Survey firms, university labs and small film crews keep asking us for a camera drone that travels in a van and goes up from a field. I'd like a folding hexacopter with retracting legs, payload rails and a three-axis camera gimbal in the next catalogue, at about 2,000 a year. It has to run on the 14.8 V, 5 Ah pack our customers already own (140 x 68 x 27 mm, 500 g, XT120 plug). Plan on 2.76 kg at take-off and 245 W in hover for 0.24 hours. Full throttle should lift at least two and a half times the weight. With the propellers turning it may be 1.15 m across. With the arms folded and the propellers off it has to stand on its legs in our case, 900 x 450 x 400 mm inside. The arms must open by hand, without tools.

The camera is an 80 g action camera, a 38 mm cube with a 1/4-20 thread. It should look from 25 degrees above level to straight down, pan 120 degrees each way from the nose, and stay level when the aircraft banks 35 degrees. Once up, the legs should stay 15 degrees clear above a level view. It also carries a video transmitter and a 5 W companion computer with data radio. Customers' accessories fit 10 mm rails at 60 mm centres. The rails take up to 1 kg in all, gimbal included, and nothing may slide in a 10 g landing. One skid has to stand the whole weight pushed sideways. It flies outdoors in sun and dust, but not in rain.

We have machining, sheet metal, moulding, welding and printing in house or nearby, and regular suppliers for castings, extrusions, rubber, plating, electronics, motors and fasteners.

# The design

**What the brief sets**

The weight is 2.76 kg x 9.81 = 27 N, or 4.5 N a rotor in hover. The pack holds 14.8 V x 5 Ah = 74 Wh, and 245 W for 0.24 h uses 59 Wh of it. The sizing loads are full thrust at an arm's end, 27 N sideways on one skid, and 1 kg on the rails at 10 g, which is 98 N.

**Decisions**

1. **Rotors: 14 x 5.5 inch on a 746 mm motor circle.**
   - Neighbouring motors stand 373 mm apart, so 356 mm propellers pass with a 17 mm gap. The span is 746 + 356 = 1,102 mm.
   - Larger propellers hover on less power. With the same gap, though, 15 inch ones (381 mm) need about 1,177 mm, over the limit. 13 inch ones would allow shorter and stiffer arms, but take about 320 W in hover, against 320 x 13/14 = 297 W.
   - Each direct-drive motor gives 14.5 N at 6,040 rpm, 87 N in all. 13 inch propellers would need 7,000 rpm, so the motors are wound slower, for 570 rpm/V. Hover takes about 4.5/14.5 of the 0.29 N m peak torque. That is 0.09 N m, against 0.15 rated.
   - Neighbouring rotors turn opposite ways, so their torques cancel.

2. **Four arms fold and two stay fixed.**
   - Six rigid arms would measure about 824 x 724 mm without propellers, too wide for the case.
   - Folding all six would leave the legs hanging from the thin board alone.
   - The front and rear arms therefore swing 57 degrees towards the fixed side arms. Folded motors stand 58 mm from the fixed ones, which leaves 13 mm between 45 mm bells.

3. **A snap clip holds each folding arm.**
   - A latch pin would be one more loose part in a field. A moulded clip needs no tool and is also the stop. One clip holds the arm for flight and another for stowage.
   - Thrust loads the flight clip with 14.5 x 330.5/49.5 = 97 N. It takes about 4 N m to fold the arm out, against 0.29 N m of peak rotor torque.
   - The pivot is two shoulder screws, one through each centre plate. The leads leave between them, across the axis, so folding hardly changes their length.

4. **Arms of 16 x 14.4 mm tube in aluminium 7075-T6.**
   - Full thrust bends a folding arm by 14.5 x 281 = 4,070 N mm at its clip. Over 138 mm³ that is 30 MPa.
   - Carbon tube would be lighter. Aluminium is as strong across the tube as along it, which suits thin walls that are squeezed in clamps and cross-drilled. But this choice costs too much mass.

5. **A centre of two plates, 21 mm apart.**
   - The gap is the 16 mm tube plus 2.5 mm of clamp above and below.
   - The top plate is carbon laminate, about 66 g where aluminium would weigh 115. It is pressed flat, never squeezed round like a tube. The pivot screws also bear sideways on its holes. Folding an arm out takes 81 N at the clip and 12 N at the motor, which leaves (81 - 12)/2 = 35 N for each plate. Over 3.2 x 1.5 mm that is only 7 MPa.
   - The lower plate is also the power board, with one pole on each copper face. A separate distribution board would add a part and more heavy joints.
   - The drives take 6 x 9 = 54 A at their rating. Accessories bring this to about 56 A, against 60 A for the power module.

6. **The battery hangs in a bay under the board.**
   - On top, it would take the flight controller's place, and each change would mean lifting the canopy.
   - The bay is 50 mm high. The pack on its pads takes 30 mm, and slides in from the rear.

7. **The legs swing outward by 80 degrees.**
   - Fixed legs would stand in the picture. Splayed 12 degrees when down, these end 2 degrees above level.
   - Each leg weighs about 0.1 kg. Even with all of that at the skid it needs 0.1 x 9.81 x 0.2 = 0.2 N m, against 0.8 rated.
   - The bought actuator locks itself at both ends, so landings don't load its motor.
   - Its 8 mm shank sees 27 x 202/49 = 111 MPa from the sideways load.

8. **Rails clamped at one pair of eyes and cushioned at the other.**
   - Rubber rings all round would hold the rails by rubber friction only, which drops when wet or worn. So the tray and the gimbal each have two slit aluminium clamps behind two ringed hangers.
   - A pinch screw at 0.35 N m pulls 0.35/(0.2 x 0.0025) = 700 N. I allow 260 N to close the eye on a thin rail. Each clamp then grips with 0.15 x π x 440 = 207 N, and a pair with 414 N.

9. **A direct-drive gimbal whose axes cross in the camera.**
   - Geared servos would bring backlash into the picture.
   - A steel weight in a slot trims the balance. The rated 0.05 N m could still hold 0.3 kg that is 17 mm off centre.
   - Four rubber balls isolate the gimbal from the rails.
   - The computer box goes at the rear, to offset part of the gimbal's weight.

**How the pieces are made at 2,000 a year**

- **Tubes** (arms, legs, skids, rails) are sawn from drawn 7075. Jigs drill the cross holes in all but the rails.
- **Locating plates** are laser-cut 7075. The gimbal's three brackets are 3 mm aluminium 5052, laser-cut and bent at a 3 mm inside radius.
- **Motor plates, battery tray, gimbal plates and payload plate** are routed from phenolic laminate, and the **top plate** from carbon laminate. Inside corners follow the cutter.
- **Clips, root sleeves, motor housings, clamp caps and tees** are moulded in PA6-GF30. These shapes repeat four to eight times in each aircraft, which pays for the tools. They need draft. Clips and sleeves are moulded round brass inserts.
- **Arm clamps, rail eyes, box posts and mast foot** are milled from 6061-T6. The leg sockets and mast head are turned.
- **Canopy** is vacuum-formed ASA, and the computer box is moulded ASA, both for the sun.
- **Hub caps** are stamped, and the shoulder screws cold-headed.
- **Bought:** motors, speed controllers, propellers, leg actuators, electronics, dampers and standard fasteners.

**Leads**

- Each speed controller's leads run through its arm in one braid, which in a folding arm passes above the cross bolt. They are tied under the top plate.
- Three accessory leads have 2 A fuses.
- The gimbal motors hold slip rings, so no wire crosses a gimbal axis.

**Assembly and service**

1. Fit the tray posts, locating plates and power module to the board.
2. Build each arm on the bench, with its housing, speed controller, leads and motor.
3. Fit clips and arms to the board and solder the leads from below. Then fit the top plate.
4. Hang the actuators and legs.
5. Fit the tray and rails, and shut the tray's clamps.
6. Slide the box posts on from the rear and shut them on the rails. Screw the computer box's lid up under them, then the tub with its board. Slide the finished gimbal on from the front, shut its clamps and plug the rails.
7. Add the electronics, canopy and battery. Check each rotor's direction, then fit the propellers.

For service, the gimbal comes off forward once its rail plugs are out, its leads unplugged and its two pinch screws slack. The propellers come off with a 2 mm key for packing, and thread lock would have to be fresh each time. In a field that gets skipped and a propeller can fly off, so their screws have wedge-locking washers instead. With 1.8 mm of washers a 12 mm screw reaches 12 - 6.5 - 1.8 = 3.7 mm into the motor's 4 mm of thread. Without them it would reach 5.5 mm, and jam before it clamps, so its thread is rolled after the washers are on and keeps them there. A stock screw may also be 0.35 mm too long. It would reach 3.7 + 0.35 = 4.05 mm and jam too, so these are ordered at 12 mm at most.

**Check against the brief**

- **Take-off mass 2.76 kg: missed.** Bought parts alone are 1.7 kg, and I estimate 3.0 kg before the action camera goes in. The aluminium tubes are the first place to save. They must become carbon, which sheds about 0.13 of their 0.30 kg, while 0.32 has to go with the action camera in. The carbon has to be tested for crushing where it is clamped and drilled. At best 3.08 - 0.13 = 2.95 kg is left. Can the buyer accept 3.0 kg?
- **245 W for 0.24 h: missed.** I estimate 297 W at 3.0 kg, and 297 x (3.08/3.0)^1.5 = 309 W with the action camera in. 74 Wh/309 W is 14 minutes to empty, or 11 with a fifth in reserve. Would the buyer accept 11 minutes with that reserve?
- **Lift 2.5 times the weight: met at 3.08 kg, not shown with full rails.** 87/30.2 = 2.9 with the action camera in. With the rails loaded to 1 kg it is about 2.6, too close for estimates, so mass and thrust have to be measured before release.
- **Span 1.15 m: met,** 1,102 mm.
- **Case: met.** About 824 x 385 x 339 mm, with the aerial and the leads at the nose.
- **Customers' pack: size met, plug missed.** Its 68 mm pass between posts 88 mm apart, and its 27 mm on 3 mm pads fit the 50 mm bay. The leads are drawn with an XT90 plug, and the power module's must get an XT120 to mate with the pack.
- **Arms without tools: met by hand, missed for a sure hold.** Each must be pushed fully home, as friction can hold it on the clip's crest. An arm left there could fold in flight, so a switch in each flight clip must keep the motors from starting until it is home. It must never stop them in the air. The switch's seat beside the tube and its leads to the flight controller have to be worked out.
- **Action camera: met.** Its 38 mm cube fits the cradle's 51 mm bay, and a 1/4-20 screw (6.35 mm) the 6.6 mm slot.
- **Transmitter and computer: met.** One rides on the right leg, the other with its data radio in the rear box.
- **Camera angles: met looking ahead, missed to the side.** 30 degrees up to 35 past straight down, 150 each way in pan, 45 in roll. With the camera panned 90 degrees, the tilt axis has to take the bank. Looking down, that needs 90 + 35 = 125 degrees, which it has, with 5 mm between payload plate and roll bracket. For a level view it gives only 30 of the 35 degrees, and its travel must grow to 25 + 35 = 60 degrees up. Rolled 45 degrees as well, the payload plate's corner would then rise 57 mm above the crossing, within 1 mm of the soft dampers' heads. A shorter plate, and the balance with it, have to be worked out. A lens that takes in more than about 30 degrees below its axis will see the front edge of the payload plate, unless the plate is taken off. The payload plate sweeps within 83 mm of a crossing only 84 mm above the ground, so it can strike the field. The tilt must be held level whenever the legs are not fully up, landing included, and that control has to be worked out.
- **Legs 15 degrees above a level view: met.** The far skid end is lowest, at 121 mm up over 388 mm, or 17 degrees. A camera tilted up will see them.
- **Rail size: met,** 10 mm tube at 2 x 30 = 60 mm centres.
- **Rails at 10 g: sliding met for rails and gimbal,** 414 N against 98. The computer box's posts have no set torque yet, so their grip is still to be calculated. The rings, the tray laminate and the battery's straps are to be tested.
- **Sideways load on a skid: to be tested.** At 3.0 kg the shank sees about 121 MPa. The pins inside the actuator are the open question.
- **Sun and dust: to be tested.** The motors are open.

The main supply has no fuse, because a blown one would drop the aircraft. The flight controller lands it on low voltage, which spares the pack but doesn't stop a short circuit. The board's copper must therefore keep clear of the metal clamps and bolts, and its layout is still to be drawn.

**Arms that can still let go**

The model that follows has no arm switches, no carbon tubes, no XT120 plug and no wider tilt upward. The arm switches hold up its release, and so do the carbon tubes, the plug and the tilt.

design.py (build123d, millimetres) builds the pieces and their assembly, and ends with product, the parts list, where each made piece names the folder of its shop programs. Its other words: bodies: what moves as one, the first standing still; joins: how the copies of a body hold; joints: a tree, each at 0 in the pose drawn; stops: copies that meet at the end of a range; order: each copy with the way it comes from, and how far; show: about six seconds of the product at work; bends: pressed aside as the other moves; yearly: how many are made in a year; spec: the ratings, loads, sizes and flows of such a product; drives: what moves each axis; tools: tool points with their payload; balances: it walks, flies, swims or balances; harnesses: wires and cables with their ends, holds and runs, cut to length. Part 1 of 3:

FILE: design.py
"""Folding hexacopter with retracting legs, payload rails and a three-axis camera gimbal. The nose points to -x."""
import math
from functools import cache

from build123d import *


DRAFT = 1
CLEAR_M2, CLEAR_M25, CLEAR_M3 = 2.4, 2.9, 3.4
INSERT_D, INSERT_L, INSERT_PIN = 3.5, 4, 2.5  # knurled M2.5 brass inserts: they stand on pins in the mould, and the nylon shrinks onto them
NUT_TRAP = 4.95  # across the flats: an ISO 10511 M2.5 nut is pressed in, and stays for its bolt
PEG_D, PEG_L = 2.8, 1.5  # moulded pegs that clock a clamp on its tube
ON_BASE = (Align.CENTER, Align.CENTER, Align.MIN)
HANGING = (Align.CENTER, Align.CENTER, Align.MAX)

# Landing gear
SKID_D, SKID_BORE, SKID_L = 10, 8.4, 280
FOAM_D, FOAM_L, FOAM_BORE, GROMMET_BORE = 22, 60, 9, 9.5  # both bores are stretched onto 10 mm tube
LEG_L, LEG_REACH, LEG_SPLAY, LEG_SWING = 185, 202, 12, 80
HINGE_Y, HINGE_DROP, LOCATING_T = 109, 19.5, 3
COLLAR_AT, COLLAR_T, SOCKET_L, CROSS_BOLT_AT = 9, 2, 24, 27  # down the leg from its hinge
SHANK_D, SOCKET_D, COLLAR_D = 8, 14.1, 17  # 27 N sideways on a skid gives 110 MPa in the shank; the plug is bonded into the leg
RETRACT_SCREWS = [(x, y) for x in (0, 11) for y in (-11.5, 11.5)]
TEE_EARS, TEE_EAR_W, TEE_EAR_H, TEE_BOSS_H, TEE_SPLIT = [(-12.5, 26), (12.5, 26)], 9, 4.8, 8.2, 0.1
TEE_PEG_AT = 17  # above the skid, a peg of each half stands in the leg's wall

# Centre
GAP, BOARD_T, PLATE_T, THICK_PLATE_T = 21, 1.6, 1.5, 2
HINGE_Z = FOAM_D / 2 + LEG_REACH * math.cos(math.radians(LEG_SPLAY))
BOARD_Z = HINGE_Z + HINGE_DROP + LOCATING_T
FLOOR_Z = BOARD_Z + BOARD_T
ARM_Z = FLOOR_Z + GAP / 2
TOP_Z = FLOOR_Z + GAP
DECK_Z = TOP_Z + PLATE_T
CENTRE_OUTLINE = [(96, 16), (101, 21), (102, 30), (77, 74), (70, 77), (60, 75), (27, 98), (24, 104)]  # one quarter
SIDE_WINDOW = [(22, 56), (36, 50), (53, 53), (54, 60), (45, 65), (43.5, 70), (37, 74), (28, 76), (22, 72)]
END_WINDOW = [(60, 12), (72, 19), (78, 15), (78, 10), (76, 7)]  # one half
CENTRE_OPENING = [(29, 16), (14, 29)]
SPARE_HOLES = [(x, y) for x in (-75, 75) for y in (-24, 24)]
# The power board's pairs of solder pads: what they feed, reference, place, and the heading from minus to plus
PADS = {"battery": ("J1", 87, 0, 90), "front right": ("J2", -20.5, 35, 0), "front left": ("J3", -37, 0, 90), "left": ("J4", -20.5, -35, 180), "rear left": ("J5", 20.5, -35, 180),
        "rear right": ("J6", 37, 0, 270), "right": ("J7", 20.5, 35, 0), "gimbal": ("J8", -87, 0, 90), "computer": ("J9", 68, 46, 90), "video": ("J10", -68, 64, 90)}
PAD_SIZES = {"battery": (9, 4.6, 11), "motor": (4.6, 1.9, 6), "accessory": (3, 1.1, 4.5)}  # square, hole, pitch
TIE_MOUNT_R, TIE_MOUNT_W, TIE_MOUNT_H = 24, 10, 4  # under the top plate, in line with each arm
LINK_MOUNT_AT = (74, 34)  # under the power board, for the computer's lead

# Arms
MOTOR_R, TUBE_D, TUBE_BORE, TUBE_END = 373, 16, 14.4, 334.5
FIXED_L, FOLDING_L = 300.5, 287.5
PIVOT_R, FOLD, SLEEVE_H = 42.5, 57, 20.6
SHOULDER_D, SHOULDER_L, SHOULDER_THREAD_L, SHOULDER_HEAD_D, SHOULDER_HEAD_H, PIVOT_HOLE = 3.2, 1.9, 3.8, 5.5, 2, 3.3  # pivot screws
RELIEF_D, RELIEF_L = 1.9, 0.6
CLIP_AT, CLIP_T, CLIP_SCREWS = 49.5, 10, (-10.5, -19.5)  # from the pivot; across the tube
STOW_AT, CLIP_PRELOAD, CLIP_BARB = 60, 0.1, 0.35  # each jaw presses the tube, and opens to pass it, by so much
CLIP_LEAD_IN, CLIP_CORES = 30, [(-6.9, 7.2), (-6.9, -7.2)]  # the roots of the jaws are cored on their neutral line
CLIP_ROOT_R = 0.8  # in the frame's pockets, behind the jaws
SLEEVE_BOLT_AT, SLEEVE_SEAT = 22, 10.2  # the cross bolt: from the pivot, and from the axis to the seats of head and nut
SLEEVE_BOLT_DROP = 2.5  # under the axis, so that the braided leads pass clear above it
CLAMP_AT, CLAMP_T, CLAMP_W, CLAMP_PITCH, SPLIT = (36.5, 98), 5, 27, 22, 0.2
CLAMP_RELIEF = 4  # from the split, the tapped holes are drilled clear for the plain part of their bolts
LOCATING_AT = 80

# Motor housing, about the motor's axis on the arm's axis
HOOD_FROM, HOOD_TO, HOOD_R, TUBE_STOP = -69.5, -33, 10.5, TUBE_END - MOTOR_R
POD_PEG_X = -50.5  # between the clamp's bolts
TRAY_OUTLINE = [(-39, 12), (-24, 19), (29, 19), (39, 10)]  # one half
TRAY_H, TRAY_BEVEL, WALL, MOTOR_PLATE_Z = 8, 1.4, 2, 12
EAR_X, INNER_X, OUTER_X, EAR_Y, OUTER_Y = -64, -37, 20, 11.5, 15
EAR_H, CAP_NUT_Z, POST_NUT_Z = 4.8, -2.5, 5.5  # nut traps
ESC_W, ESC_H, TIE_X, TIE_W, TIE_T = 24, 8, 2, 2.5, 1
PHASE_SOCKET, LEAD_TIE_X = (15, 0, 6.2), -30  # the mouth of the speed controller's MR30 socket, and the tie on its leads
MOTOR_Z = MOTOR_PLATE_Z + THICK_PLATE_T
MOTOR_HOLES = [(r * math.cos(math.radians(a)), r * math.sin(math.radians(a))) for r, a in ((9.5, 45), (12.5, 135), (9.5, 225), (12.5, 315))]  # 19 x 25 motor pattern
PROP_SEAT, PROP_HUB_H, PROP_HUB_D, PROP_SCREW_PITCH, PILOT_D, PILOT_L = 25, 4, 20, 12, 4, 6.5  # the pilot centres hub and cap
PROP_CAP_D, PROP_CAP_T, WEDGE_T = 20, 2.5, 1.8  # cap, and the pair of washers under each screw
PROP_PITCH, TRAILING_EDGE = 140, 0.3  # 14 x 5.5 inch
BLADE = [(8, 11, 2.8, 0), (16, 14, 2.8, 8), (28, 21, 2.7, 20), (44, 29, 2.6, 23), (64, 35, 2.4, None), (87, 34, 2.2, None), (111, 30, 1.9, None),
         (135, 25, 1.6, None), (157, 19, 1.3, None), (178, 12, 0.9, None)]  # radius, width, thickness, angle where it isn't the pitch's
# heading of each arm, its colour, the way it folds, its spin (1 anticlockwise from above) and its blades' heading
ARMS = {"front right": (150, "Red", -1, 1, 43), "front left": (210, "Red", 1, -1, 21), "left": (270, "Black", 0, 1, 29),
        "rear left": (330, "Black", -1, -1, -7), "rear right": (30, "Black", 1, 1, 38), "right": (90, "Black", 0, -1, 59)}

# Canopy: the corners of one half, from its rim
CANOPY_Z, CANOPY_T, CANOPY_POST_L = DECK_Z + 6, 1.25, 20  # the wall is 1.5 sheet as drawn out
CANOPY = {"chin": (-120, 20, 0), "jaw": (-97, 51, 0), "flank": (-48, 92, 0), "waist": (14, 91, 0), "hip": (69, 87, 0), "tail": (119, 36, 0),
          "nose": (-114, 17, 16), "cheek": (-89, 40, 29), "brow": (-52, 20, 47), "temple": (-34, 76, 26), "crown": (-14, 48, 45), "shoulder": (58, 71, 34), "ear": (90, 35, 40)}
CANOPY_POCKET, CANOPY_TAIL_POCKET, POCKET_DRAFT = [(-7, 10), (3, 28), (50, 28)], [(-6, 9), (4, 18), (50, 30)], 24  # half of each floor, about its screw
CANOPY_VALLEY = [(-14, 17, 47), (100, 17, 25)]  # the edge of its floor, between the ears
CANOPY_FLOOR_T = 1.3  # under the screws, where the sheet is drawn least
CANOPY_POSTS, WASHER_T = [(-66, -58), (-66, 58), (86, 0)], 0.5
CANOPY_SEAT = DECK_Z + CANOPY_POST_L + CANOPY_T - CANOPY_Z
VENTS, VENT_AT, VENT_TILT, VENT_L, VENT_W = (17, 27, 37), (80, 19), 60, 16, 4

# Satellite mast
MAST_D, MAST_L, MAST_SEAT, TOE_T, FOOT_H, FOOT_D = 4, 61, 3, 3, 16, 9
MAST_HEAD_D, MAST_HEAD_H, MAST_HEAD_T, MAST_BOSS_D, MAST_HEAD_BORE = 26, 11, 2, 8, 8
PUCK_D, PUCK_H, PAD_W, PAD_T = 60, 14, 18, 3

# Tray, battery and rails
POST_L, TRAY_POSTS = 50, [(x, y) for x in (-66, 17) for y in (-47, 47)]
TRAY_Z = BOARD_Z - POST_L - THICK_PLATE_T
BATTERY, STRAP_AT, STRAP_W, STRAP_T = (140, 68, 27), (-45, 3), 16, 1
BATTERY_Z = TRAY_Z + THICK_PLATE_T + PAD_T
RAIL_Y, RAIL_FROM, RAIL_L = 30, -130, 280  # 10 mm rails at the standard 60
HANGER_R, HANGER_DROP, HANGER_T, HANGER_BORE, HANGER_PITCH, HANGER_AT = 10.5, 17, 5, 13, 12, (-25, 31)
PINCH_BORE, PINCH_LEAD_IN = SKID_D + 0.04, 0.5  # the slit eyes on the rails
PINCH_SLIT, PINCH_JAW_H, PINCH_AT, PINCH_THREAD = 2, 10.5, 7.5, 6.5  # a rail clamp's slit, and its jaw and screw from the rail's axis
RAIL_Z = TRAY_Z - HANGER_DROP
CONTROLLER, RECEIVER, MODULE = (54, 44, 15), (40, 22, 12), (56, 20, 14)
RECEIVER_AT, MODULE_AT = (-86, 0), (50, -50)
MODULE_FEET, MODULE_FOOT_H, MODULE_THREAD = [(-24, -6), (22, 6)], 3, 5  # the tapped hole in each of its two feet

# Computer box
BOX, BOX_X, BOX_LID_H, BOX_WALL = (126, 70, 24), 98, 4, 1.6
BOX_POSTS, BOX_POST_DROP, BOX_POST_T, BOX_EYE_R = [(x, v * RAIL_Y) for x in (-39, 37) for v in (-1, 1)], 35, 7, 7
BOX_LUG_W, BOX_LUG_H, BOX_PINCH_AT, BOX_SLIT = 12, 11.5, 8, 2  # the slit eye's lugs and their screw, from the rail's axis
BOX_Z = RAIL_Z - BOX_POST_DROP - BOX[2]
BOX_SCREWS, BOX_BOARD_Z = [(x, y) for x in (-56, 56) for y in (-28, 28)], 6
BOX_JACKS, BOX_USB, BOX_SOCKET_Z = (24, 35), (-14, 2), BOX_BOARD_Z + BOARD_T + 2.5  # MMCX jacks at the left, USB-C sockets at the rear
BOX_PORTS, BOX_PORT_Z = {"supply": -12, "link": 4, "aerial": 20}, BOX_BOARD_Z + BOARD_T + 4  # the aircraft's own leads plug in at the right
BOX_SOCKET_INSET, BOX_LIP = 2, 1.5  # from the box's outline to the sockets' mouths; the lid's lip

YAW_X, GIMBAL_HANGER_X, DAMPER_H, DAMPER_NECK = -92, 22, 8, 7
DAMPERS = [(x, y) for x in (-40, 40) for y in (-42, 42)]
LOWER_Z = RAIL_Z - HANGER_DROP - THICK_PLATE_T
UPPER_Z = RAIL_Z - HANGER_DROP + DAMPER_H
GIMBAL_MOTOR_D, GIMBAL_MOTOR_L, GIMBAL_PCD, GIMBAL_PILOT = 28, 15, 15, 7  # screw circle and pilot
GIMBAL_SOCKET_ANGLE, GIMBAL_SOCKET_Z = -45, 2.1  # in the stator's rim
BRACKET_T, BRACKET_R, BRACKET_W = 3, 3, 18
ROLL_DROP, ROLL_BACK, PITCH_SIDE = 51, 68, 48  # from the crossing of the axes to the inner faces of the brackets
CRADLE_DROP, CRADLE_NEAR, CRADLE_FAR = 24, PITCH_SIDE - GIMBAL_MOTOR_L - BRACKET_T, 21  # the bay centres a 38 mm cube camera, on its foot, on the crossing
GIMBAL_Z = UPPER_Z - GIMBAL_MOTOR_L - BRACKET_T - ROLL_DROP
PAYLOAD_W, PAYLOAD_CORNER = 94, 16
PAYLOAD_CENTRE, THUMB_NUT_AT = (0, 24), (18, 0)  # the plate's two screws, from the crossing
TRIPOD_SLOT, COUNTERSINK_D = (11, 6.6), 6.8  # for the camera's 1/4-20 screw (ISO 1222) and for ISO 10642 M3
TRIM_D, TRIM_T, TRIM_THREAD, TRIM_AT, TRIM_ANGLE, TRIM_TRAVEL = 28, 12, 7, 16, 32, 4  # the weight's slot: from the pitch axis, and back from upright
SENSOR_SEAT, CAMERA_FRONT = (-6, -12), 19  # on the cradle's far leg: ahead of and above the pitch axis


def mirrored(half):
    """A closed outline from its half on +y."""
    return [*half, *[(x, -y) for x, y in reversed(half)]]


def quartered(quarter):
    """A closed outline from its quarter on +x, +y."""
    return mirrored([*quarter, *[(-x, y) for x, y in reversed(quarter)]])


def outline(points, radius=0):
    """A polygon facing +z, with rounded corners."""
    turn = sum(a[0] * b[1] - a[1] * b[0] for a, b in zip(points, [*points[1:], points[0]]))
    face = Face(Wire.make_polygon(points if turn > 0 else points[::-1]))
    return face.fillet_2d(radius, face.vertices()) if radius else face


def turned(points):
    """The half section (r, z) of a round piece."""
    return Plane.XZ * outline(points)


def peg(d, z0, z1, at=(0, 0), draft=DRAFT):
    """A drafted boss or core pin, d across at z0 and narrower at z1."""
    return Solid.make_cone(d / 2, d / 2 - abs(z1 - z0) * math.tan(math.radians(draft)), abs(z1 - z0), Plane((*at, z0), z_dir=(0, 0, z1 - z0)))


def tube_peg(at):
    """It reaches from a clamp's bore, about an axis on z = 0, through the tube's wall."""
    return Solid.make_cylinder(PEG_D / 2, PEG_L + 0.5, Plane((*at, TUBE_D / 2 - PEG_L)))


def rod_x(d, x0, x1, y=0, z=0, draft=0):
    """A cylinder along x; with draft it narrows toward x1."""
    plane, length = Plane((x0, y, z), x_dir=(0, 1, 0), z_dir=(x1 - x0, 0, 0)), abs(x1 - x0)
    return Solid.make_cone(d / 2, d / 2 - length * math.tan(math.radians(draft)), length, plane) if draft else Solid.make_cylinder(d / 2, length, plane)


def hexagon(flats, x=0, y=0, z=0):
    return Pos(x, y, z) * outline([(flats / math.sqrt(3) * math.cos(k * math.pi / 3), flats / math.sqrt(3) * math.sin(k * math.pi / 3)) for k in range(6)])


def point(at, x=0, y=0, z=0):
    return [round(v, 4) for v in (at * Pos(x, y, z)).position]


def way(at, x, y, z):
    return [round(v, 6) for v in ((at * Pos(x, y, z)).position - at.position).normalized()]


def pivot_frame(heading):
    return Pos(0, 0, ARM_Z) * Rot(0, 0, heading) * Pos(PIVOT_R, 0, 0)


def clip_frames(heading, fold):
    """The flight clip and the stowage clip of a folding arm: x out of the mouth, y up."""
    return [pivot_frame(heading) * Rot(0, 0, swing) * Pos(reach, 0, 0) * Rot(0, 0, mouth) * Rot(90, 0, 0)
            for swing, reach, mouth in ((0, CLIP_AT, 90 * fold), (FOLD * fold, STOW_AT, -90 * fold))]


FOLDING = [(heading, fold) for heading, _, fold, _, _ in ARMS.values() if fold]
PIVOT_HOLES = [tuple(point(pivot_frame(heading))[:2]) for heading, _ in FOLDING]
CLIP_HOLES = [tuple(point(at, x)[:2]) for arm in FOLDING for at in clip_frames(*arm) for x in CLIP_SCREWS]
CLAMP_HOLES = [(u * CLAMP_PITCH / 2, v * y) for y in CLAMP_AT for u in (-1, 1) for v in (-1, 1)]
LOCATING_HOLES = [(u * CLAMP_PITCH / 2, v * LOCATING_AT) for u in (-1, 1) for v in (-1, 1)]
MODULE_HOLES = [(MODULE_AT[0] + x, MODULE_AT[1] - y) for x, y in MODULE_FEET]


# ---------------------------------------------------------------- centre
def centre_sketch():
    """What the two centre plates share."""
    with BuildSketch() as plate:
        add(outline(quartered(CENTRE_OUTLINE), 2))
        for u in (-1, 1):
            add(outline([(u * x, y) for x, y in mirrored(END_WINDOW)], 2), mode=Mode.SUBTRACT)
            for v in (-1, 1):
                add(outline([(u * x, v * y) for x, y in SIDE_WINDOW], 2), mode=Mode.SUBTRACT)
        with Locations((0, -65), (0, 65)):
            SlotOverall(22, 9, rotation=90, mode=Mode.SUBTRACT)
        with Locations(*CLIP_HOLES, *CLAMP_HOLES, *LOCATING_HOLES, *SPARE_HOLES):
            Circle(CLEAR_M25 / 2, mode=Mode.SUBTRACT)
        with Locations(*PIVOT_HOLES):
            Circle(PIVOT_HOLE / 2, mode=Mode.SUBTRACT)
    return plate.sketch


def pad_size(name):
    return PAD_SIZES["motor" if name in ARMS else name if name in PAD_SIZES else "accessory"]


def pad_spot(name, along):
    """A place on the line through a pair of pads, from their middle toward plus."""
    _, x, y, heading = PADS[name]
    return tuple(point(Pos(x, y) * Rot(0, 0, heading), along)[:2])


@cache
def make_power_board():
    with BuildPart() as board:
        extrude(centre_sketch(), BOARD_T)
        extrude(outline(quartered(CENTRE_OPENING), 4), BOARD_T, mode=Mode.SUBTRACT)
        with Locations(*TRAY_POSTS):
            Hole(CLEAR_M3 / 2)
        with Locations(*MODULE_HOLES):
            Hole(CLEAR_M25 / 2)
        for name in PADS:
            _, hole, pitch = pad_size(name)
            with Locations(pad_spot(name, pitch / 2), pad_spot(name, -pitch / 2)):
                Hole(hole / 2)
    return board.part


@cache
def make_top_plate():
    with BuildPart() as plate:
        extrude(centre_sketch(), PLATE_T)
        with Locations(*CANOPY_POSTS):
            Hole(CLEAR_M3 / 2)
    return plate.part


def arm_clamp(hole):
    """Half of a split clamp, about the tube's axis."""
    with BuildPart() as clamp:
        with BuildSketch():
            with Locations((0, SPLIT)):
                Rectangle(CLAMP_W, GAP / 2 - SPLIT, align=(Align.CENTER, Align.MIN))
            Circle(TUBE_D / 2, mode=Mode.SUBTRACT)
        extrude(amount=CLAMP_T / 2, both=True)
        with Locations(Plane.XZ):
            with GridLocations(CLAMP_PITCH, 0, 2, 1):
                Hole(hole / 2)
                Hole(CLEAR_M25 / 2, CLAMP_RELIEF)
    return clamp.part


@cache
def make_arm_clamp():
    return arm_clamp(CLEAR_M25)


@cache
def make_tapped_arm_clamp():
    """The upper half. Its bolts come from below, shut the clamp before the top plate is on, and stand out as that plate's studs."""
    return arm_clamp(2.5)


@cache
def make_tie_mount():
    with BuildPart() as mount:
        Box(TIE_MOUNT_W, TIE_MOUNT_W, 1.2, align=ON_BASE)
        Box(7, 4, TIE_MOUNT_H, align=ON_BASE)
        with Locations((0, 0, 1.2)):
            Box(4, 4, 1.6, align=ON_BASE, mode=Mode.SUBTRACT)
    return mount.part


CLIP_INSERTS = [Pos(x, v * GAP / 2, 0) * Rot(-90 * v, 0, 0) for v in (1, -1) for x in CLIP_SCREWS]


@cache
def make_snap_clip():
    """Two tapered jaws with a crest and a lead-in, on a frame that is moulded round four inserts.
    Full thrust puts 97 N on the upper jaw (38 MPa, 0.1 mm); passing the tube strains it just under 1.2 %, and about 4 N m folds the arm out."""
    top, mouth, bar, half, seat = GAP / 2, TUBE_D / 2 - CLIP_BARB, GAP / 2 - INSERT_L, CLIP_T / 2, TUBE_D / 2 - CLIP_PRELOAD
    crest = math.sqrt(seat ** 2 - mouth ** 2) - CLIP_PRELOAD
    with BuildPart() as clip:
        side = outline(mirrored([(-24, top), (-7.8, top), (-6.2, top - 0.55), (-0.5, top - 0.55), (3, top - 1.1), (7.5, top - 0.9)]))
        extrude(side.fillet_2d(5, side.vertices().filter_by_position(Axis.X, -7, 4)), half, taper=0.6)
        add(peg(2 * seat, 0, half, (-CLIP_PRELOAD, 0), -0.6), mode=Mode.SUBTRACT)
        lead_in = [(crest + run, mouth + run * math.tan(math.radians(CLIP_LEAD_IN))) for run in (-1, 1.5)]
        extrude(outline(mirrored([*lead_in, (8, mouth + 1)])), half, taper=-0.6, mode=Mode.SUBTRACT)
        window = outline(mirrored([(-22.8, bar), (-16.2, bar), (-16.1, top - 1.2), (-13.9, top - 1.2), (-13.8, bar), (-9, bar), (-9.4, 3)]))
        extrude(window.fillet_2d(CLIP_ROOT_R, window.vertices().group_by(Axis.X)[-1]), half, taper=-0.6, mode=Mode.SUBTRACT)
        with Locations(*[(x, y, half) for x, y in CLIP_CORES]):
            Hole(0.85, half - 1)
        mirror(about=Plane.XY)
        extrude(outline(mirrored([(-23.4, top - 0.6), (-8.6, top - 0.6)])), 0.5, both=True)  # web
        with Locations(*CLIP_INSERTS):
            Hole(INSERT_D / 2, INSERT_L)
            Hole(INSERT_PIN / 2, INSERT_L + 1)
    return clip.part


SLEEVE_STOP, SLEEVE_END, SLEEVE_FLOOR = TUBE_END - FOLDING_L - PIVOT_R, 28, 0.9  # the floor under each insert keeps its screw off the leads
SLEEVE_INSERTS = [Rot(turn, 0, 0) * Pos(0, 0, SLEEVE_H / 2) for turn in (0, 180)]


def sleeve_bore(end=SLEEVE_END):
    """The tube's seat and the wire way behind it."""
    return rod_x(TUBE_D + 0.2, SLEEVE_STOP, end, draft=-0.25) + rod_x(12, 2.5, SLEEVE_STOP, draft=-DRAFT)


def sleeve_fork(end=-6):
    """The room between the sleeve's ears."""
    half = SLEEVE_H / 2 - INSERT_L - SLEEVE_FLOOR
    return Solid.extrude(Plane.XZ.offset(-12) * outline(mirrored([(end, half + (2.5 - end) * 0.012), (2.5, half)])), (0, -24, 0))


def sleeve_bolt_way(side, end=12):
    """The cross bolt's hole in one half of the sleeve, and its flat seat."""
    plane = Plane((SLEEVE_BOLT_AT, 0, -SLEEVE_BOLT_DROP), z_dir=(0, side, 0))
    return Solid.make_cylinder(CLEAR_M25 / 2, end, plane) + Solid.make_cylinder(3.2, end - SLEEVE_SEAT, plane.offset(SLEEVE_SEAT))


@cache
def make_root_sleeve():
    """About the pivot, x along the arm. The cross bolt pins the tube and draws the slit shut on it."""
    top = SLEEVE_H / 2
    with BuildPart() as sleeve:
        extrude(outline(mirrored([(-4.5, 2), (-3, 4.5), (6, 11), (SLEEVE_END, 11)])), top, taper=DRAFT)
        mirror(about=Plane.XY)
        extrude(Plane.YZ * outline(quartered([(12, 4), (9.8, 5.4), (9.7, 6.8), (8.2, 7), (8.1, 8.4), (6.4, 8.6), (5.2, top)])), 30, both=True, mode=Mode.INTERSECT)
        for v in (-1, 1):  # the raised pad narrows toward the tube
            shoulder = outline([(x, v * y) for x, y in ((16, 7), (20, 3.4), (SLEEVE_END, 3.4), (SLEEVE_END, 7))])
            for z in (-top, top):
                extrude(Pos(0, 0, z) * shoulder, 0.7, both=True, mode=Mode.SUBTRACT)
        add(sleeve_bore(), mode=Mode.SUBTRACT)
        add(sleeve_fork(), mode=Mode.SUBTRACT)
        with BuildSketch():
            with Locations((19, 0)):
                SlotOverall(24, 1.8)
        extrude(amount=top, both=True, taper=-DRAFT, mode=Mode.SUBTRACT)
        with Locations(*SLEEVE_INSERTS):
            Hole(INSERT_D / 2, INSERT_L)
        for side in (-1, 1):
            add(sleeve_bolt_way(side), mode=Mode.SUBTRACT)
    return sleeve.part


@cache
def make_shoulder_screw():
    tip, neck = -SHOULDER_L - SHOULDER_THREAD_L, -SHOULDER_L - RELIEF_L
    with BuildPart() as screw:
        revolve(turned([(0, tip), (1.25, tip), (1.25, neck), (RELIEF_D / 2, neck), (RELIEF_D / 2, -SHOULDER_L), (SHOULDER_D / 2, -SHOULDER_L), (SHOULDER_D / 2, 0), (SHOULDER_HEAD_D / 2, 0),
                        (SHOULDER_HEAD_D / 2, SHOULDER_HEAD_H - 0.3), (SHOULDER_HEAD_D / 2 - 0.3, SHOULDER_HEAD_H), (0, SHOULDER_HEAD_H)]))
        extrude(hexagon(2, z=SHOULDER_HEAD_H), -1.3, mode=Mode.SUBTRACT)
    return screw.part


def tube(d, bore, length, cross_holes=()):
    """Each cross hole: how far along, its heading, and how far off the axis."""
    with BuildPart() as piece:
        with BuildSketch():
            Circle(d / 2)
            if bore:
                Circle(bore / 2, mode=Mode.SUBTRACT)
        extrude(amount=length)
        for along, heading, aside in cross_holes:
            with Locations(Rot(0, 0, heading) * Pos(0, aside, along) * Rot(0, 90, 0)):
                Hole(CLEAR_M25 / 2)
    return piece.part


FIXED_HOLES = [(FIXED_L + POD_PEG_X - TUBE_STOP, 90, 0)]
FOLDING_HOLES = [(SLEEVE_BOLT_AT - SLEEVE_STOP, 0, -SLEEVE_BOLT_DROP), (FOLDING_L + POD_PEG_X - TUBE_STOP, 90, 0)]


@cache
def make_fixed_arm():
    return tube(TUBE_D, TUBE_BORE, FIXED_L, FIXED_HOLES)


@cache
def make_folding_arm():
    return tube(TUBE_D, TUBE_BORE, FOLDING_L, FOLDING_HOLES)


# ---------------------------------------------------------------- motor housing
def half_clamp(end):
    """The faceted half of the tube clamp, from the split upward."""
    with BuildPart() as half:
        extrude(Pos(0, 0, SPLIT) * outline(mirrored([(HOOD_FROM, HOOD_R), (end - 7, HOOD_R), (end, 4.5)])), HOOD_R - SPLIT, taper=DRAFT)
        extrude(Plane.YZ * outline([(-16, 0), (16, 0), (5, HOOD_R), (-5, HOOD_R)]), 80, both=True, mode=Mode.INTERSECT)
        extrude(Plane.XZ * outline([(HOOD_FROM - 9, 0), (end + 6, 0), (end - 3.5, HOOD_R), (HOOD_FROM + 1.5, HOOD_R)]), 20, both=True, mode=Mode.INTERSECT)
    return half.part


def nose_room():
    """The hollow under the housing's nose."""
    with BuildPart() as room:
        extrude(Pos(0, 0, SPLIT) * outline(mirrored([(27, 16), (29, 16), (36.5, 9)])), TRAY_H - 1, taper=6)
    return room.part


def post_traps():
    with BuildPart() as traps:
        for v in (-1, 1):
            extrude(hexagon(NUT_TRAP + 0.1, OUTER_X, v * OUTER_Y, SPLIT), POST_NUT_Z - SPLIT, taper=0.6)
    return traps.part


@cache
def make_motor_housing():
    with BuildPart() as housing:
        extrude(Pos(0, 0, SPLIT) * outline(mirrored(TRAY_OUTLINE)), TRAY_H - TRAY_BEVEL - SPLIT, taper=DRAFT)
        extrude(housing.faces().sort_by(Axis.Z)[-1], TRAY_BEVEL + 1.9, taper=32)
        extrude(Plane.XZ * outline([(-45, TRAY_H), (25, TRAY_H), (27, TRAY_H + 3), (-45, TRAY_H + 3)]), 20, both=True, mode=Mode.SUBTRACT)
        extrude(Pos(0, 0, TRAY_H) * outline(mirrored([(-34.5, 11.8), (-23.5, 16.9), (24.5, 16.9)]), 3), SPLIT + WALL - TRAY_H, taper=DRAFT, mode=Mode.SUBTRACT)
        add(half_clamp(HOOD_TO))
        for v in (-1, 1):
            add(peg(7.6, SPLIT, EAR_H, (EAR_X, v * EAR_Y)))
            add(peg(6.5, SPLIT, MOTOR_PLATE_Z, (INNER_X, v * EAR_Y)))
            add(peg(9, SPLIT, TRAY_H - 0.5, (OUTER_X, v * OUTER_Y)))
            add(peg(6, TRAY_H - 0.5, MOTOR_PLATE_Z, (OUTER_X, v * OUTER_Y)))
            add(peg(5.4, HOOD_R + 1, EAR_H, (EAR_X, v * EAR_Y)), mode=Mode.SUBTRACT)
            add(peg(CLEAR_M25 + 0.6, MOTOR_PLATE_Z, TRAY_H, (INNER_X, v * EAR_Y), 5), mode=Mode.SUBTRACT)  # the long bolt's lead-in
            with Locations((EAR_X, v * EAR_Y), (INNER_X, v * EAR_Y), (OUTER_X, v * OUTER_Y)):
                Hole(CLEAR_M25 / 2)
        add(rod_x(TUBE_D, HOOD_FROM - 1, TUBE_STOP), mode=Mode.SUBTRACT)
        add(tube_peg((POD_PEG_X, 0)))
        add(rod_x(11, TUBE_STOP, HOOD_TO - 2.5, draft=25), mode=Mode.SUBTRACT)
        add(nose_room(), mode=Mode.SUBTRACT)
        add(post_traps(), mode=Mode.SUBTRACT)
        with BuildSketch():  # the speed controller's seat: tie slots, a cooling window and the way to its phase socket
            with Locations((TIE_X, -ESC_W / 2 - 0.7), (TIE_X, ESC_W / 2 + 0.7)):
                RectangleRounded(5, 2.4, 0.6)
            with Locations((LEAD_TIE_X, -4), (LEAD_TIE_X, 4)):
                RectangleRounded(3.4, 1.8, 0.6)
            with Locations((-13, 0)):
                RectangleRounded(16, 14, 2)
            with Locations((15, 0)):
                RectangleRounded(15, 16, 2)
        extrude(amount=SPLIT + WALL, mode=Mode.SUBTRACT)
    return housing.part


@cache
def make_clamp_cap():
    """The lower half of the housing's clamp, drawn with its split downward."""
    with BuildPart() as cap:
        add(half_clamp(HOOD_TO))
        for x in (EAR_X, INNER_X):
            for y in (-EAR_Y, EAR_Y):
                add(peg(8, SPLIT, EAR_H, (x, y)))
                extrude(hexagon(NUT_TRAP + 0.15, x, y, HOOD_R), -CAP_NUT_Z - HOOD_R, taper=0.6, mode=Mode.SUBTRACT)
                with Locations((x, y)):
                    Hole(CLEAR_M25 / 2)
        add(rod_x(TUBE_D, HOOD_FROM - 1, TUBE_STOP), mode=Mode.SUBTRACT)
        add(tube_peg((POD_PEG_X, 0)))
        add(rod_x(TUBE_BORE, TUBE_STOP, HOOD_TO + 1), mode=Mode.SUBTRACT)
    return cap.part


@cache
def make_motor_plate():
    with BuildPart() as plate:
        with BuildSketch():
            add(outline(mirrored([(-33, 4.5), (-41, 8), (-41, 14.5), (-24, 19), (24, 19)]), 1.5))
            Circle(4.5, mode=Mode.SUBTRACT)
            with Locations((-24.5, 0)):
                RectangleRounded(12, 11, 2, mode=Mode.SUBTRACT)
        extrude(amount=THICK_PLATE_T)
        with Locations(*MOTOR_HOLES):
            Hole(CLEAR_M3 / 2)
        with Locations(*[(x, v * y) for x, y in ((INNER_X, EAR_Y), (OUTER_X, OUTER_Y)) for v in (-1, 1)]):
            Hole(CLEAR_M25 / 2)
    return plate.part


def blade_line(row, spin, q):
    """A point of a blade's aerofoil: q runs from -1 (under the trailing edge) round the nose at 0 to 1."""
    r, width, thick, angle = row
    slope = PROP_PITCH / (2 * math.pi * r) if angle is None else math.tan(math.radians(angle))
    u = 1 - 2 * q * q
    camber = 0.04 * width * (1 - u * u) * min((r - BLADE[0][0]) / 30, 1)
    return Vector(r, spin * u * width / 2, PROP_HUB_H / 2 + slope * u * width / 2 + camber + 1.3 * thick * q * (1 - q * q) + q ** 3 * TRAILING_EDGE / 2)


def blade_section(row, spin):
    skin = [blade_line(row, spin, k / 5 - 1) for k in range(11)]
    return Face(Wire([Edge.make_spline(skin, parameters=list(range(11))), Edge.make_line(skin[-1], skin[0])]))


def propeller(spin):
    with BuildPart() as prop:
        blade = loft([blade_section(row, spin) for row in BLADE])
        add(blade.rotate(Axis.Z, 180))
        Cylinder(PROP_HUB_D / 2, PROP_HUB_H, align=ON_BASE, rotation=(0, 0, 90))
        Hole(PILOT_D / 2 + 0.05)
        with GridLocations(PROP_SCREW_PITCH, 0, 2, 1):
            Hole(1.6)
    return prop.part


@cache
def make_propeller_ccw():
    return propeller(1)


@cache
def make_propeller_cw():
    return propeller(-1)


@cache
def make_hub_cap():
    with BuildPart() as cap:
        Cylinder(PROP_CAP_D / 2, PROP_CAP_T, align=ON_BASE)
        Hole(PILOT_D / 2 + 0.05)
        with GridLocations(PROP_SCREW_PITCH, 0, 2, 1):
            Hole(CLEAR_M3 / 2)
    return cap.part


# ---------------------------------------------------------------- rotor motor, a bought unit, from the underside of its base
MOTOR_BEARINGS = (2.5, 13)


@cache
def make_motor_base():
    with BuildPart() as base:
        revolve(turned([(4.5, 0), (18, 0), (22, 4), (22, 5.5), (20.8, 5.5), (17.5, 4), (6, 4), (6, 17), (4.5, 17), (4.5, 13), (3.8, 13), (3.8, 6.5), (4.5, 6.5)]))
        with Locations((0, 0, 2.2)):
            with PolarLocations(20, 6):
                Box(8, 9, 2.2, mode=Mode.SUBTRACT)
        with Locations(*MOTOR_HOLES):
            Cylinder(1.5, 4, align=ON_BASE, mode=Mode.SUBTRACT)
    return base.part


@cache
def make_motor_stator():
    """18 wound teeth, 40 x 6"""
    with BuildPart() as stator:
        with BuildSketch(Plane.XY.offset(8.5)):
            Circle(10.5)
            with PolarLocations(15, 18):
                Rectangle(9.6, 1.8)
            with PolarLocations(19.4, 18):
                Rectangle(1.6, 5.4)
            Circle(20, mode=Mode.INTERSECT)
            Circle(6, mode=Mode.SUBTRACT)
        extrude(amount=6)
        with Locations((0, 0, 11.5)):
            with PolarLocations(15, 18):
                Box(6.4, 3.7, 9)
    return stator.part


@cache
def make_motor_bell():
    with BuildPart() as bell:
        revolve(turned([(21.6, 6), (22.5, 6), (22.5, 17), (20.5, 18.5), (9, 21), (2, 21), (2, 17.1), (3, 17.1), (3, 19), (9, 19), (21.6, 16.5)]))
        with Locations((0, 0, 11.5)):
            with PolarLocations(21.05, 24):
                Box(1.5, 4.2, 7)  # magnets
        with Locations((0, 0, 19)):
            with PolarLocations(14.5, 6):
                Cylinder(4.5, 6, mode=Mode.SUBTRACT)
    return bell.part


@cache
def make_motor_shaft():
    """The shaft with the propeller's seat."""
    with BuildPart() as shaft:
        revolve(turned([(0, 0.8), (2, 0.8), (2, 1.8), (1.6, 1.8), (1.6, 2.45), (2, 2.45), (2, 21), (9, 21), (9, PROP_SEAT), (PILOT_D / 2, PROP_SEAT),
                        (PILOT_D / 2, PROP_SEAT + PILOT_L - 0.5), (PILOT_D / 2 - 0.5, PROP_SEAT + PILOT_L), (0, PROP_SEAT + PILOT_L)]))
        with GridLocations(PROP_SCREW_PITCH, 0, 2, 1):
            Hole(1.5)
    return shaft.part


@cache
def make_motor_bearing():
    return tube(9, 4, 4)


@cache
def make_motor_circlip():
    with BuildPart() as clip:
        with BuildSketch():
            Circle(3.5)
            Circle(1.6, mode=Mode.SUBTRACT)
            with Locations((2.5, 0)):
                Rectangle(5, 2.6, mode=Mode.SUBTRACT)
        extrude(amount=0.6)
    return clip.part


@cache
def make_speed_controller():
    """A sleeved board with its capacitor across the inner end, three phase tabs at the outer and the motor's socket on top; its top is at z = 0."""
    with BuildPart() as esc:
        with Locations((7, 0)):
            Box(54, ESC_W, ESC_H, align=HANGING)
        fillet(esc.edges(), 2)
        with Locations(Pos(-19, 0, -5.6) * Rot(90, 0, 0)):
            Cylinder(5.5, 20)
        with Locations(*[(32.5, y, -4.5) for y in (-7, 0, 7)]):
            Box(6, 3.5, 3)
        with Locations((-3.5, 0, -4), (6.5, 0, -4)):
            Box(5, ESC_W + 1, 3)  # chips that stand out of the sleeve
        x, _, z = PHASE_SOCKET
        with Locations((x + 3.5, 0, 0)):
            Box(7, 13.4, z + 3.6, align=ON_BASE)
        with Locations(PHASE_SOCKET):
            Box(12, 11.9, 5.7, mode=Mode.SUBTRACT)
    return esc.part


def band(width, height, radius, thick, wide, head=None):
    """A tie or strap round a section that lies in yz about the origin."""
    with BuildPart() as loop:
        with BuildSketch(Plane.YZ):
            RectangleRounded(width + 2 * thick, height + 2 * thick, radius + thick)
            RectangleRounded(width, height, radius, mode=Mode.SUBTRACT)
        extrude(amount=wide / 2, both=True)
        if head:
            with Locations((0, head, -height / 2 - thick / 2)):
                Box(wide + 2, 4.5, 4, align=HANGING)
    return loop.part


@cache
def make_controller_tie():
    return band(ESC_W, ESC_H + WALL, 0.05, TIE_T, TIE_W, 8)


# ---------------------------------------------------------------- landing gear
@cache
def make_locating_plate():
    """About the leg's hinge, x outward."""
    with BuildPart() as plate:
        extrude(outline(mirrored([(LOCATING_AT - HINGE_Y - 5, 16), (16, 16)]), 4), LOCATING_T)
        with Locations(*RETRACT_SCREWS):
            Hole(CLEAR_M3 / 2)
        with Locations(*[(r - HINGE_Y, v * CLAMP_PITCH / 2) for r in (LOCATING_AT, CLAMP_AT[1]) for v in (-1, 1)]):
            Hole(CLEAR_M25 / 2)
    return plate.part


@cache
def make_retract_case():
    """About the hinge, x outward: the head with its fork, and the barrel for motor and lead screw.
    At each end of the swing the nut's pin runs into a dwell of the trunnion, so a landing bears on pin and track; the drive only swings the leg in the air."""
    with BuildPart() as case:
        with BuildSketch(Plane.XZ):
            add(outline([(-14, -7), (3, -7), (8, -2), (8, 10.5), (50, 10.5), (50, 24), (20, 24), (17, HINGE_DROP), (-14, HINGE_DROP)], 1.5))
        extrude(amount=7.5, both=True)
        with Locations((5.5, 0, HINGE_DROP)):
            Box(19, 30, 5, align=HANGING)
        with Locations((1, 0, -1)):
            Box(18, 8.4, 18, mode=Mode.SUBTRACT)
        with Locations(*RETRACT_SCREWS):
            Hole(1.5)
        with Locations(Plane.XZ):
            Hole(2.03)
        with Locations((-2, -7.5, 12.5), (-2, 7.5, 12.5)):
            Box(16, 3, 3, mode=Mode.SUBTRACT)  # the track of the nut's pin
        with Locations((3.5, 0, 12.5)):
            Cylinder(1.6, 15, rotation=(90, 0, 0))
        with Locations(*[Pos(x, v * 7.5, z) * Rot(-90 * v, 0, 0) for x, z in ((-11, -3.5), (-11, 6), (24, 20.5), (46, 14)) for v in (-1, 1)]):  # the case's screws
            Cylinder(2, 1.2, align=HANGING, mode=Mode.SUBTRACT)
            Cylinder(1.6, 1.2, align=HANGING)
            Box(0.5, 2.2, 1.2, mode=Mode.SUBTRACT)
    return case.part


@cache
def make_retract_trunnion():
    with BuildPart() as trunnion:
        Cylinder(6.5, 8, rotation=(90, 0, 0))
        Cylinder(2, 16, rotation=(90, 0, 0))
        Cylinder(SHANK_D / 2 - 0.03, COLLAR_AT + SOCKET_L, align=HANGING)
        chamfer(trunnion.edges().sort_by(Axis.Z)[0], 0.5)
        with Locations(Pos(0, 0, -CROSS_BOLT_AT) * Rot(90, 0, 0)):
            Hole(1.3)
    return trunnion.part


@cache
def make_leg_socket():
    """From its collar down the leg, along +z."""
    with BuildPart() as socket:
        revolve(turned([(SHANK_D / 2, 0), (COLLAR_D / 2, 0), (COLLAR_D / 2, COLLAR_T), (SOCKET_D / 2, COLLAR_T), (SOCKET_D / 2, SOCKET_L - 0.6),
                        (SOCKET_D / 2 - 0.6, SOCKET_L), (SHANK_D / 2, SOCKET_L)]))
        with Locations(Pos(0, 0, CROSS_BOLT_AT - COLLAR_AT) * Rot(90, 0, 0)):
            Hole(CLEAR_M25 / 2)
    return socket.part


LEG_HOLES = [(CROSS_BOLT_AT - COLLAR_AT - COLLAR_T, 90, 0), (LEG_REACH - TEE_PEG_AT - COLLAR_AT - COLLAR_T, 0, 0)]
SKID_HOLES = [(SKID_L / 2, 90, 0)]


@cache
def make_leg_tube():
    return tube(TUBE_D, TUBE_BORE, LEG_L, LEG_HOLES)


@cache
def make_skid_tube():
    return tube(SKID_D, SKID_BORE, SKID_L, SKID_HOLES)


def tee_bores(past=1):
    seat, grip = LEG_REACH - COLLAR_AT - COLLAR_T - LEG_L, TUBE_D / 2 - 0.03
    with BuildPart() as bores:
        revolve(outline([(0, seat), (grip, seat), (grip, 31 + past), (0, 31 + past)]), Axis.Y)
        add(rod_x(SKID_D, -19 - past, 19 + past))
    return bores.part


@cache
def make_tee_half():
    """About the skid's axis (x), y up the leg. The ears are the ends of one bar across the socket: 400 N in a bolt gives 40 MPa."""
    ear_x, ear_y = TEE_EARS[1]
    with BuildPart() as tee:
        revolve(outline([(0, 0.5), (6.5, 0.5), (10.2, 6), (10.2, 28), (11, 28.5), (11, 31), (0, 31)]), Axis.Y)
        revolve(outline([(-19, 0), (19, 0), (19, 7.6), (16.5, 7.6), (16, 7), (-16, 7), (-16.5, 7.6), (-19, 7.6)]), Axis.X)
        split(bisect_by=Plane.XY.offset(TEE_SPLIT))
        add(peg(7, 3, TEE_BOSS_H))
        with BuildSketch(Plane.XY.offset(TEE_SPLIT)):
            with Locations((0, ear_y)):
                SlotCenterToCenter(2 * ear_x, TEE_EAR_W)
        extrude(amount=TEE_EAR_H - TEE_SPLIT, taper=DRAFT)
        for ear in TEE_EARS:
            add(peg(6.6, 12, TEE_EAR_H, ear), mode=Mode.SUBTRACT)
        add(tee_bores(), mode=Mode.SUBTRACT)
        add(tube_peg((0, TEE_PEG_AT)))
        with Locations((0, 0), *TEE_EARS):
            Hole(CLEAR_M25 / 2)
    return tee.part


@cache
def make_skid_sleeve():
    r = FOAM_D / 2
    grooves = [p for k in (1, 2, 3) for z in [k * FOAM_L / 4] for p in ((r, z - 1.3), (r - 1.5, z - 0.9), (r - 1.5, z + 0.9), (r, z + 1.3))]
    with BuildPart() as sleeve:
        revolve(turned([(FOAM_BORE / 2, 0), (r, 0), *grooves, (r, FOAM_L), (FOAM_BORE / 2, FOAM_L)]))
        rims = sleeve.edges().filter_by(GeomType.CIRCLE).group_by(SortBy.RADIUS)[-1].sort_by(Axis.Z)
        chamfer([rims[0], rims[-1]], 0.8)
    return sleeve.part


@cache
def make_video_transmitter():
    """Its back lies on the leg at x = 0; the display faces -x, and the aerial hangs down."""
    with BuildPart() as unit:
        with Locations((-4.5, 0, 0)):
            Box(9, 28, 54)
        fillet(unit.edges().filter_by(Axis.X), 2.5)
        with Locations((-9, 5, -20)):
            Box(1, 13, 9, mode=Mode.SUBTRACT)
        with Locations(*[(-9, 0, z) for z in (8, 12, 16, 20)]):
            Box(2, 22, 1.6, mode=Mode.SUBTRACT)
        with Locations((-4.5, -9, -27)):
            Cylinder(4, 12, align=HANGING)
            Cylinder(2, 62, align=HANGING)
    return unit.part


@cache
def make_transmitter_tie():
    """Round the leg (at the origin) and the transmitter."""
    with BuildPart() as tie:
        with BuildSketch() as held:
            Circle(TUBE_D / 2)
            add(outline([(-17, -9), (-8, -9), (0.94, -7.95), (7.18, 3.54), (5.4, 5.91), (-8, 19), (-17, 19)]))
        with BuildSketch() as loop:
            offset(held.sketch, TIE_T)
            add(held.sketch, mode=Mode.SUBTRACT)
            with Locations((-13, 21.5)):
                Rectangle(4.5, 4)
        extrude(loop.sketch, TIE_W)
    return tie.part


# ---------------------------------------------------------------- canopy and mast
def faceted(corners, grow=0, below=0):
    """The convex body on these corners with every facet moved out by grow; its facets run on to z = -below."""
    with BuildPart() as hull:
        ConvexPolyhedron(corners)
    body = Solid.make_box(400, 400, 120, Plane((-200, -200, -below)))
    for face in hull.faces():
        if abs(face.center().Z) > 1e-6:
            body = body.split(Plane(face.center() + face.normal_at() * grow, z_dir=face.normal_at()), Keep.BOTTOM)
    return body

def canopy_form(inset=0, below=0):
    """The canopy's solid shape: a faceted dome with three screw pockets, and a valley between two ears at the tail."""
    form = faceted([(x, v * y, z) for x, y, z in CANOPY.values() for v in (-1, 1)], -inset, below)
    form -= faceted([(x, v * (y + 1.3 * rise), z + rise) for x, y, z in CANOPY_VALLEY for v in (-1, 1) for rise in (0, 30)], inset)
    for x, y in CANOPY_POSTS:
        floor = outline(mirrored(CANOPY_POCKET if y else CANOPY_TAIL_POCKET)).outer_wire()
        mouth = Pos(0, 0, 45) * floor.offset_2d(45 * math.tan(math.radians(POCKET_DRAFT)), Kind.INTERSECTION)
        at = Pos(x, y, CANOPY_SEAT) * Rot(0, 0, math.copysign(123, y) if y else 0)
        form -= faceted([tuple(corner) for rim in (floor, mouth) for corner in (at * rim).vertices()], inset)
    return form


def tail_notch():
    return outline(mirrored([(100, 12), (125, 34)]), 3.2)


def nose_notch():
    return outline(mirrored([(-126, 17), (-115, 17)]), 3.2)


@cache
def make_canopy():
    with BuildPart() as canopy:
        add(canopy_form())
        add(canopy_form(CANOPY_T, 1), mode=Mode.SUBTRACT)
        extrude([nose_notch(), tail_notch()], 30, mode=Mode.SUBTRACT)
        for v in (-1, 1):
            with BuildSketch(Pos(0, v * VENT_AT[0], VENT_AT[1]) * Rot(-v * VENT_TILT, 0, 0)):
                with Locations(*[(x, 0) for x in VENTS]):
                    SlotOverall(VENT_L, VENT_W, rotation=90)
            extrude(amount=6, both=True, mode=Mode.SUBTRACT)
        with Locations(*CANOPY_POSTS):
            Hole(VENT_W / 2)
    return canopy.part


@cache
def make_mast_foot():
    with BuildPart() as foot:
        with BuildSketch() as toes:
            SlotOverall(CLAMP_PITCH + 7, 7)
            SlotOverall(CLAMP_PITCH + 7, 7, rotation=90)
            fillet(toes.vertices().sort_by_distance((0, 0, 0))[:4], 3.5)
        extrude(amount=TOE_T)
        Cylinder(FOOT_D / 2, FOOT_H, align=ON_BASE)
        with PolarLocations(CLAMP_PITCH / 2, 4):
            Hole(CLEAR_M25 / 2)
        with Locations((0, 0, FOOT_H)):
            Hole(MAST_D / 2 + 0.05, FOOT_H - MAST_SEAT)
    return foot.part


@cache
def make_mast():
    return tube(MAST_D, 0, MAST_L)


@cache
def make_mast_head():
    """From the puck's seat toward the mast, along +z."""
    with BuildPart() as head:
        revolve(turned([(0, 0), (MAST_HEAD_D / 2, 0), (MAST_HEAD_D / 2, MAST_HEAD_T), (MAST_BOSS_D / 2 + 1, MAST_HEAD_T), (MAST_BOSS_D / 2, MAST_HEAD_T + 1),
                        (MAST_BOSS_D / 2, MAST_HEAD_H - 1), (MAST_BOSS_D / 2 - 1, MAST_HEAD_H), (0, MAST_HEAD_H)]))
        with Locations((0, 0, MAST_HEAD_H)):
            Hole(MAST_D / 2 + 0.05, MAST_HEAD_BORE)
    return head.part


@cache
def make_satellite_puck():
    with BuildPart() as puck:
        Cylinder(PUCK_D / 2, PUCK_H, align=ON_BASE)
        fillet(puck.edges().sort_by(Axis.Z)[-1], 7)
        fillet(puck.edges().sort_by(Axis.Z)[0], 2)
        with Locations((0, -22), (0, 22)):
            Cylinder(2.5, 1.2)  # status lamps
        with PolarLocations(22, 4, 45):
            Cylinder(1.8, 3, mode=Mode.SUBTRACT)
    return puck.part


@cache
def make_foam_pad():
    with BuildPart() as pad:
        with BuildSketch():
            RectangleRounded(PAD_W, PAD_W, 3)
        extrude(amount=PAD_T)
    return pad.part


def cased(size, corner, edge):
    with BuildPart() as case:
        with BuildSketch():
            RectangleRounded(size[0], size[1], corner)
        extrude(amount=size[2])
        chamfer(case.edges().group_by(Axis.Z)[-1], edge)
    return case.part


@cache
def make_flight_controller():
    return cased(CONTROLLER, 5, 1.5)


@cache
def make_radio_receiver():
    return cased(RECEIVER, 2, 1)


@cache
def make_power_module():
    """Its feet stand on z = 0."""
    with BuildPart() as module:
        add(Pos(0, 0, MODULE_FOOT_H) * cased(MODULE, 2, 1.5))
        with Locations(*[(x, 0) for x, _ in MODULE_FEET]):
            Box(6, MODULE[1] - 2, MODULE_FOOT_H, align=ON_BASE)
        with Locations(*MODULE_FEET):
            Cylinder(1.25, MODULE_THREAD, align=ON_BASE, mode=Mode.SUBTRACT)
    return module.part


# ---------------------------------------------------------------- tray and rails
def hanger_holes(xs):
    return [(x, v * RAIL_Y + u * HANGER_PITCH / 2) for x in xs for v in (-1, 1) for u in (-1, 1)]


@cache
def make_battery_tray():
    with BuildPart() as tray:
        with BuildSketch():
            add(outline(mirrored([(-72, 53), (-58, 53), (-50, 43), (-8, 43), (2, 52), (22, 52), (38, 39), (60, 15), (80, 10)]), 3))
            with Locations(*[(x, v * (BATTERY[1] + STRAP_T) / 2) for x in STRAP_AT for v in (-1, 1)]):
                SlotOverall(STRAP_W + 4, 3, mode=Mode.SUBTRACT)
            with Locations((-27, 0), (8, 0)):
                RectangleRounded(26, 32, 4, mode=Mode.SUBTRACT)
        extrude(amount=THICK_PLATE_T)
        with Locations(*TRAY_POSTS):
            Hole(CLEAR_M3 / 2)
        with Locations(*hanger_holes(HANGER_AT)):
            Hole(CLEAR_M25 / 2)
    return tray.part


@cache
def make_battery():
    with BuildPart() as pack:
        Box(*BATTERY, align=ON_BASE)
        fillet(pack.edges(), 4)
    return pack.part


@cache
def make_battery_strap():
    return band(BATTERY[1], BATTERY[2] + PAD_T + THICK_PLATE_T, 0.5, STRAP_T, STRAP_W)


HANGER_THREAD = 5.5


def hanger_eye(bore):
    """About the rail's axis (z), with its foot toward +y."""
    with BuildPart() as eye:
        with BuildSketch():
            Circle(HANGER_R)
            Rectangle(2 * HANGER_R, HANGER_DROP, align=(Align.CENTER, Align.MIN))
            Circle(bore / 2, mode=Mode.SUBTRACT)
        extrude(amount=HANGER_T / 2, both=True)
        with Locations(*[Pos(u * HANGER_PITCH / 2, HANGER_DROP, 0) * Rot(-90, 0, 0) for u in (-1, 1)]):
            Hole(1.25, HANGER_THREAD)
    return eye.part


@cache
def make_rail_hanger():
    """The front pair of tray and gimbal, which carries the rails in rubber rings."""
    return hanger_eye(HANGER_BORE)


def rail_clamp_slit():
    """Its centre line: from the bore toward the foot, then out through the side, so that the foot stays whole."""
    level = PINCH_JAW_H + PINCH_SLIT / 2
    with BuildLine() as slit:
        FilletPolyline((0, SKID_D / 2 - PINCH_SLIT), (0, level), (HANGER_R + PINCH_SLIT, level), radius=PINCH_SLIT)
    return slit.wire()


@cache
def make_rail_clamp():
    """The rear pair of tray and gimbal. A screw across the slit, at 0.35 N m, draws the eye shut, and holds the rail both ways along its axis."""
    with BuildPart() as clamp:
        add(hanger_eye(PINCH_BORE))
        chamfer(clamp.edges().filter_by(GeomType.CIRCLE).sort_by_distance((0, 0, 0))[:2], PINCH_LEAD_IN)
        with BuildSketch():
            trace(rail_clamp_slit(), PINCH_SLIT)
        extrude(amount=HANGER_T, both=True, mode=Mode.SUBTRACT)
        add(rod_x(CLEAR_M25, 0, HANGER_R, PINCH_AT), mode=Mode.SUBTRACT)
        add(rod_x(2.5, 0, -PINCH_SLIT / 2 - PINCH_THREAD, PINCH_AT), mode=Mode.SUBTRACT)
    return clamp.part


@cache
def make_rail_grommet():
    half, bore, neck = HANGER_T / 2, GROMMET_BORE / 2, HANGER_BORE / 2
    with BuildPart() as ring:
        revolve(turned(mirrored([(neck, half), (neck + 0.9, half), (neck + 0.9, half + 1), (neck, half + 1.8), (bore + 0.6, half + 1.8), (bore, half + 1)])))
    return ring.part


@cache
def make_payload_rail():
    return tube(SKID_D, SKID_BORE, RAIL_L)


@cache
def make_rail_plug():
    """Its head lies on z = 0, and its shank is squeezed into the rail."""
    r, grip = SKID_D / 2, SKID_BORE / 2 + 0.15
    with BuildPart() as plug:
        revolve(turned([(0, -7), (grip - 0.7, -7), (grip, -6), (grip, 0), (r, 0), (r, 2), (r - 1, 3), (0, 3)]))
    return plug.part


# ---------------------------------------------------------------- computer box
BOX_POST_THREAD = 6


def box_post_side():
    """About the rail's axis, with the stem toward -y."""
    with BuildSketch() as side:
        Circle(BOX_EYE_R)
        Rectangle(BOX_POST_T, BOX_POST_DROP, align=(Align.CENTER, Align.MAX))
        Rectangle(BOX_LUG_W, BOX_LUG_H, align=(Align.CENTER, Align.MIN))
        fillet([corner for corner in side.vertices() if 1 < abs(corner.Y) < BOX_EYE_R], 4)
        Circle(PINCH_BORE / 2, mode=Mode.SUBTRACT)
    return side.sketch


@cache
def make_box_post():
    """A screw across the slit draws the eye shut on the rail."""
    with BuildPart() as post:
        extrude(box_post_side(), BOX_POST_T / 2, both=True)
        Box(BOX_SLIT, BOX_LUG_H, BOX_POST_T, align=(Align.CENTER, Align.MIN, Align.CENTER), mode=Mode.SUBTRACT)
        add(rod_x(CLEAR_M3, 0, BOX_LUG_W, BOX_PINCH_AT), mode=Mode.SUBTRACT)
        add(rod_x(3, 0, -BOX_LUG_W, BOX_PINCH_AT), mode=Mode.SUBTRACT)
        with Locations(Pos(0, -BOX_POST_DROP, 0) * Rot(90, 0, 0)):
            Hole(1.5, BOX_POST_THREAD)
    return post.part


def box_plan(inset, z):
    return Pos(0, 0, z) * outline(quartered([(BOX[0] / 2 - inset, BOX[1] / 2 - inset)]), 7 - inset)


def box_side_openings(out=0):
    """The grille and two jack holes in the left wall."""
    with BuildPart() as openings:
        with BuildSketch(Plane.XZ.offset(BOX[1] / 2 + out)):
            with Locations((-18, 13)):
                with GridLocations(3.6, 0, 20, 1):
                    Rectangle(2.2, 8)
            with Locations(*[(x, BOX_SOCKET_Z) for x in BOX_JACKS]):
                Circle(3.25)
        extrude(amount=-out - BOX_WALL - 0.6)
    return openings.part


def box_end_openings(out=0):
    """Two windows in the rear wall, which pass a USB-C plug's 12.35 x 6.5 overmould."""
    with BuildPart() as openings:
        with BuildSketch(Plane.YZ.offset(BOX[0] / 2 + out)):
            with Locations(*[(y, BOX_SOCKET_Z) for y in BOX_USB]):
                RectangleRounded(13, 7.2, 1.5)
        extrude(amount=-out - BOX_WALL - 0.6)
    return openings.part


def box_port_openings(out=0):
    """Three holes in the right wall, each filled by its plug."""
    with BuildPart() as openings:
        with BuildSketch(Plane.XZ.offset(-BOX[1] / 2 - out)):
            with Locations((BOX_PORTS["supply"], BOX_PORT_Z), (BOX_PORTS["link"], BOX_PORT_Z)):
                RectangleRounded(6.6, 5.3, 0.4)
            with Locations((BOX_PORTS["aerial"], BOX_PORT_Z)):
                Circle(4.8)
        extrude(amount=out + BOX_WALL + 0.6)
    return openings.part
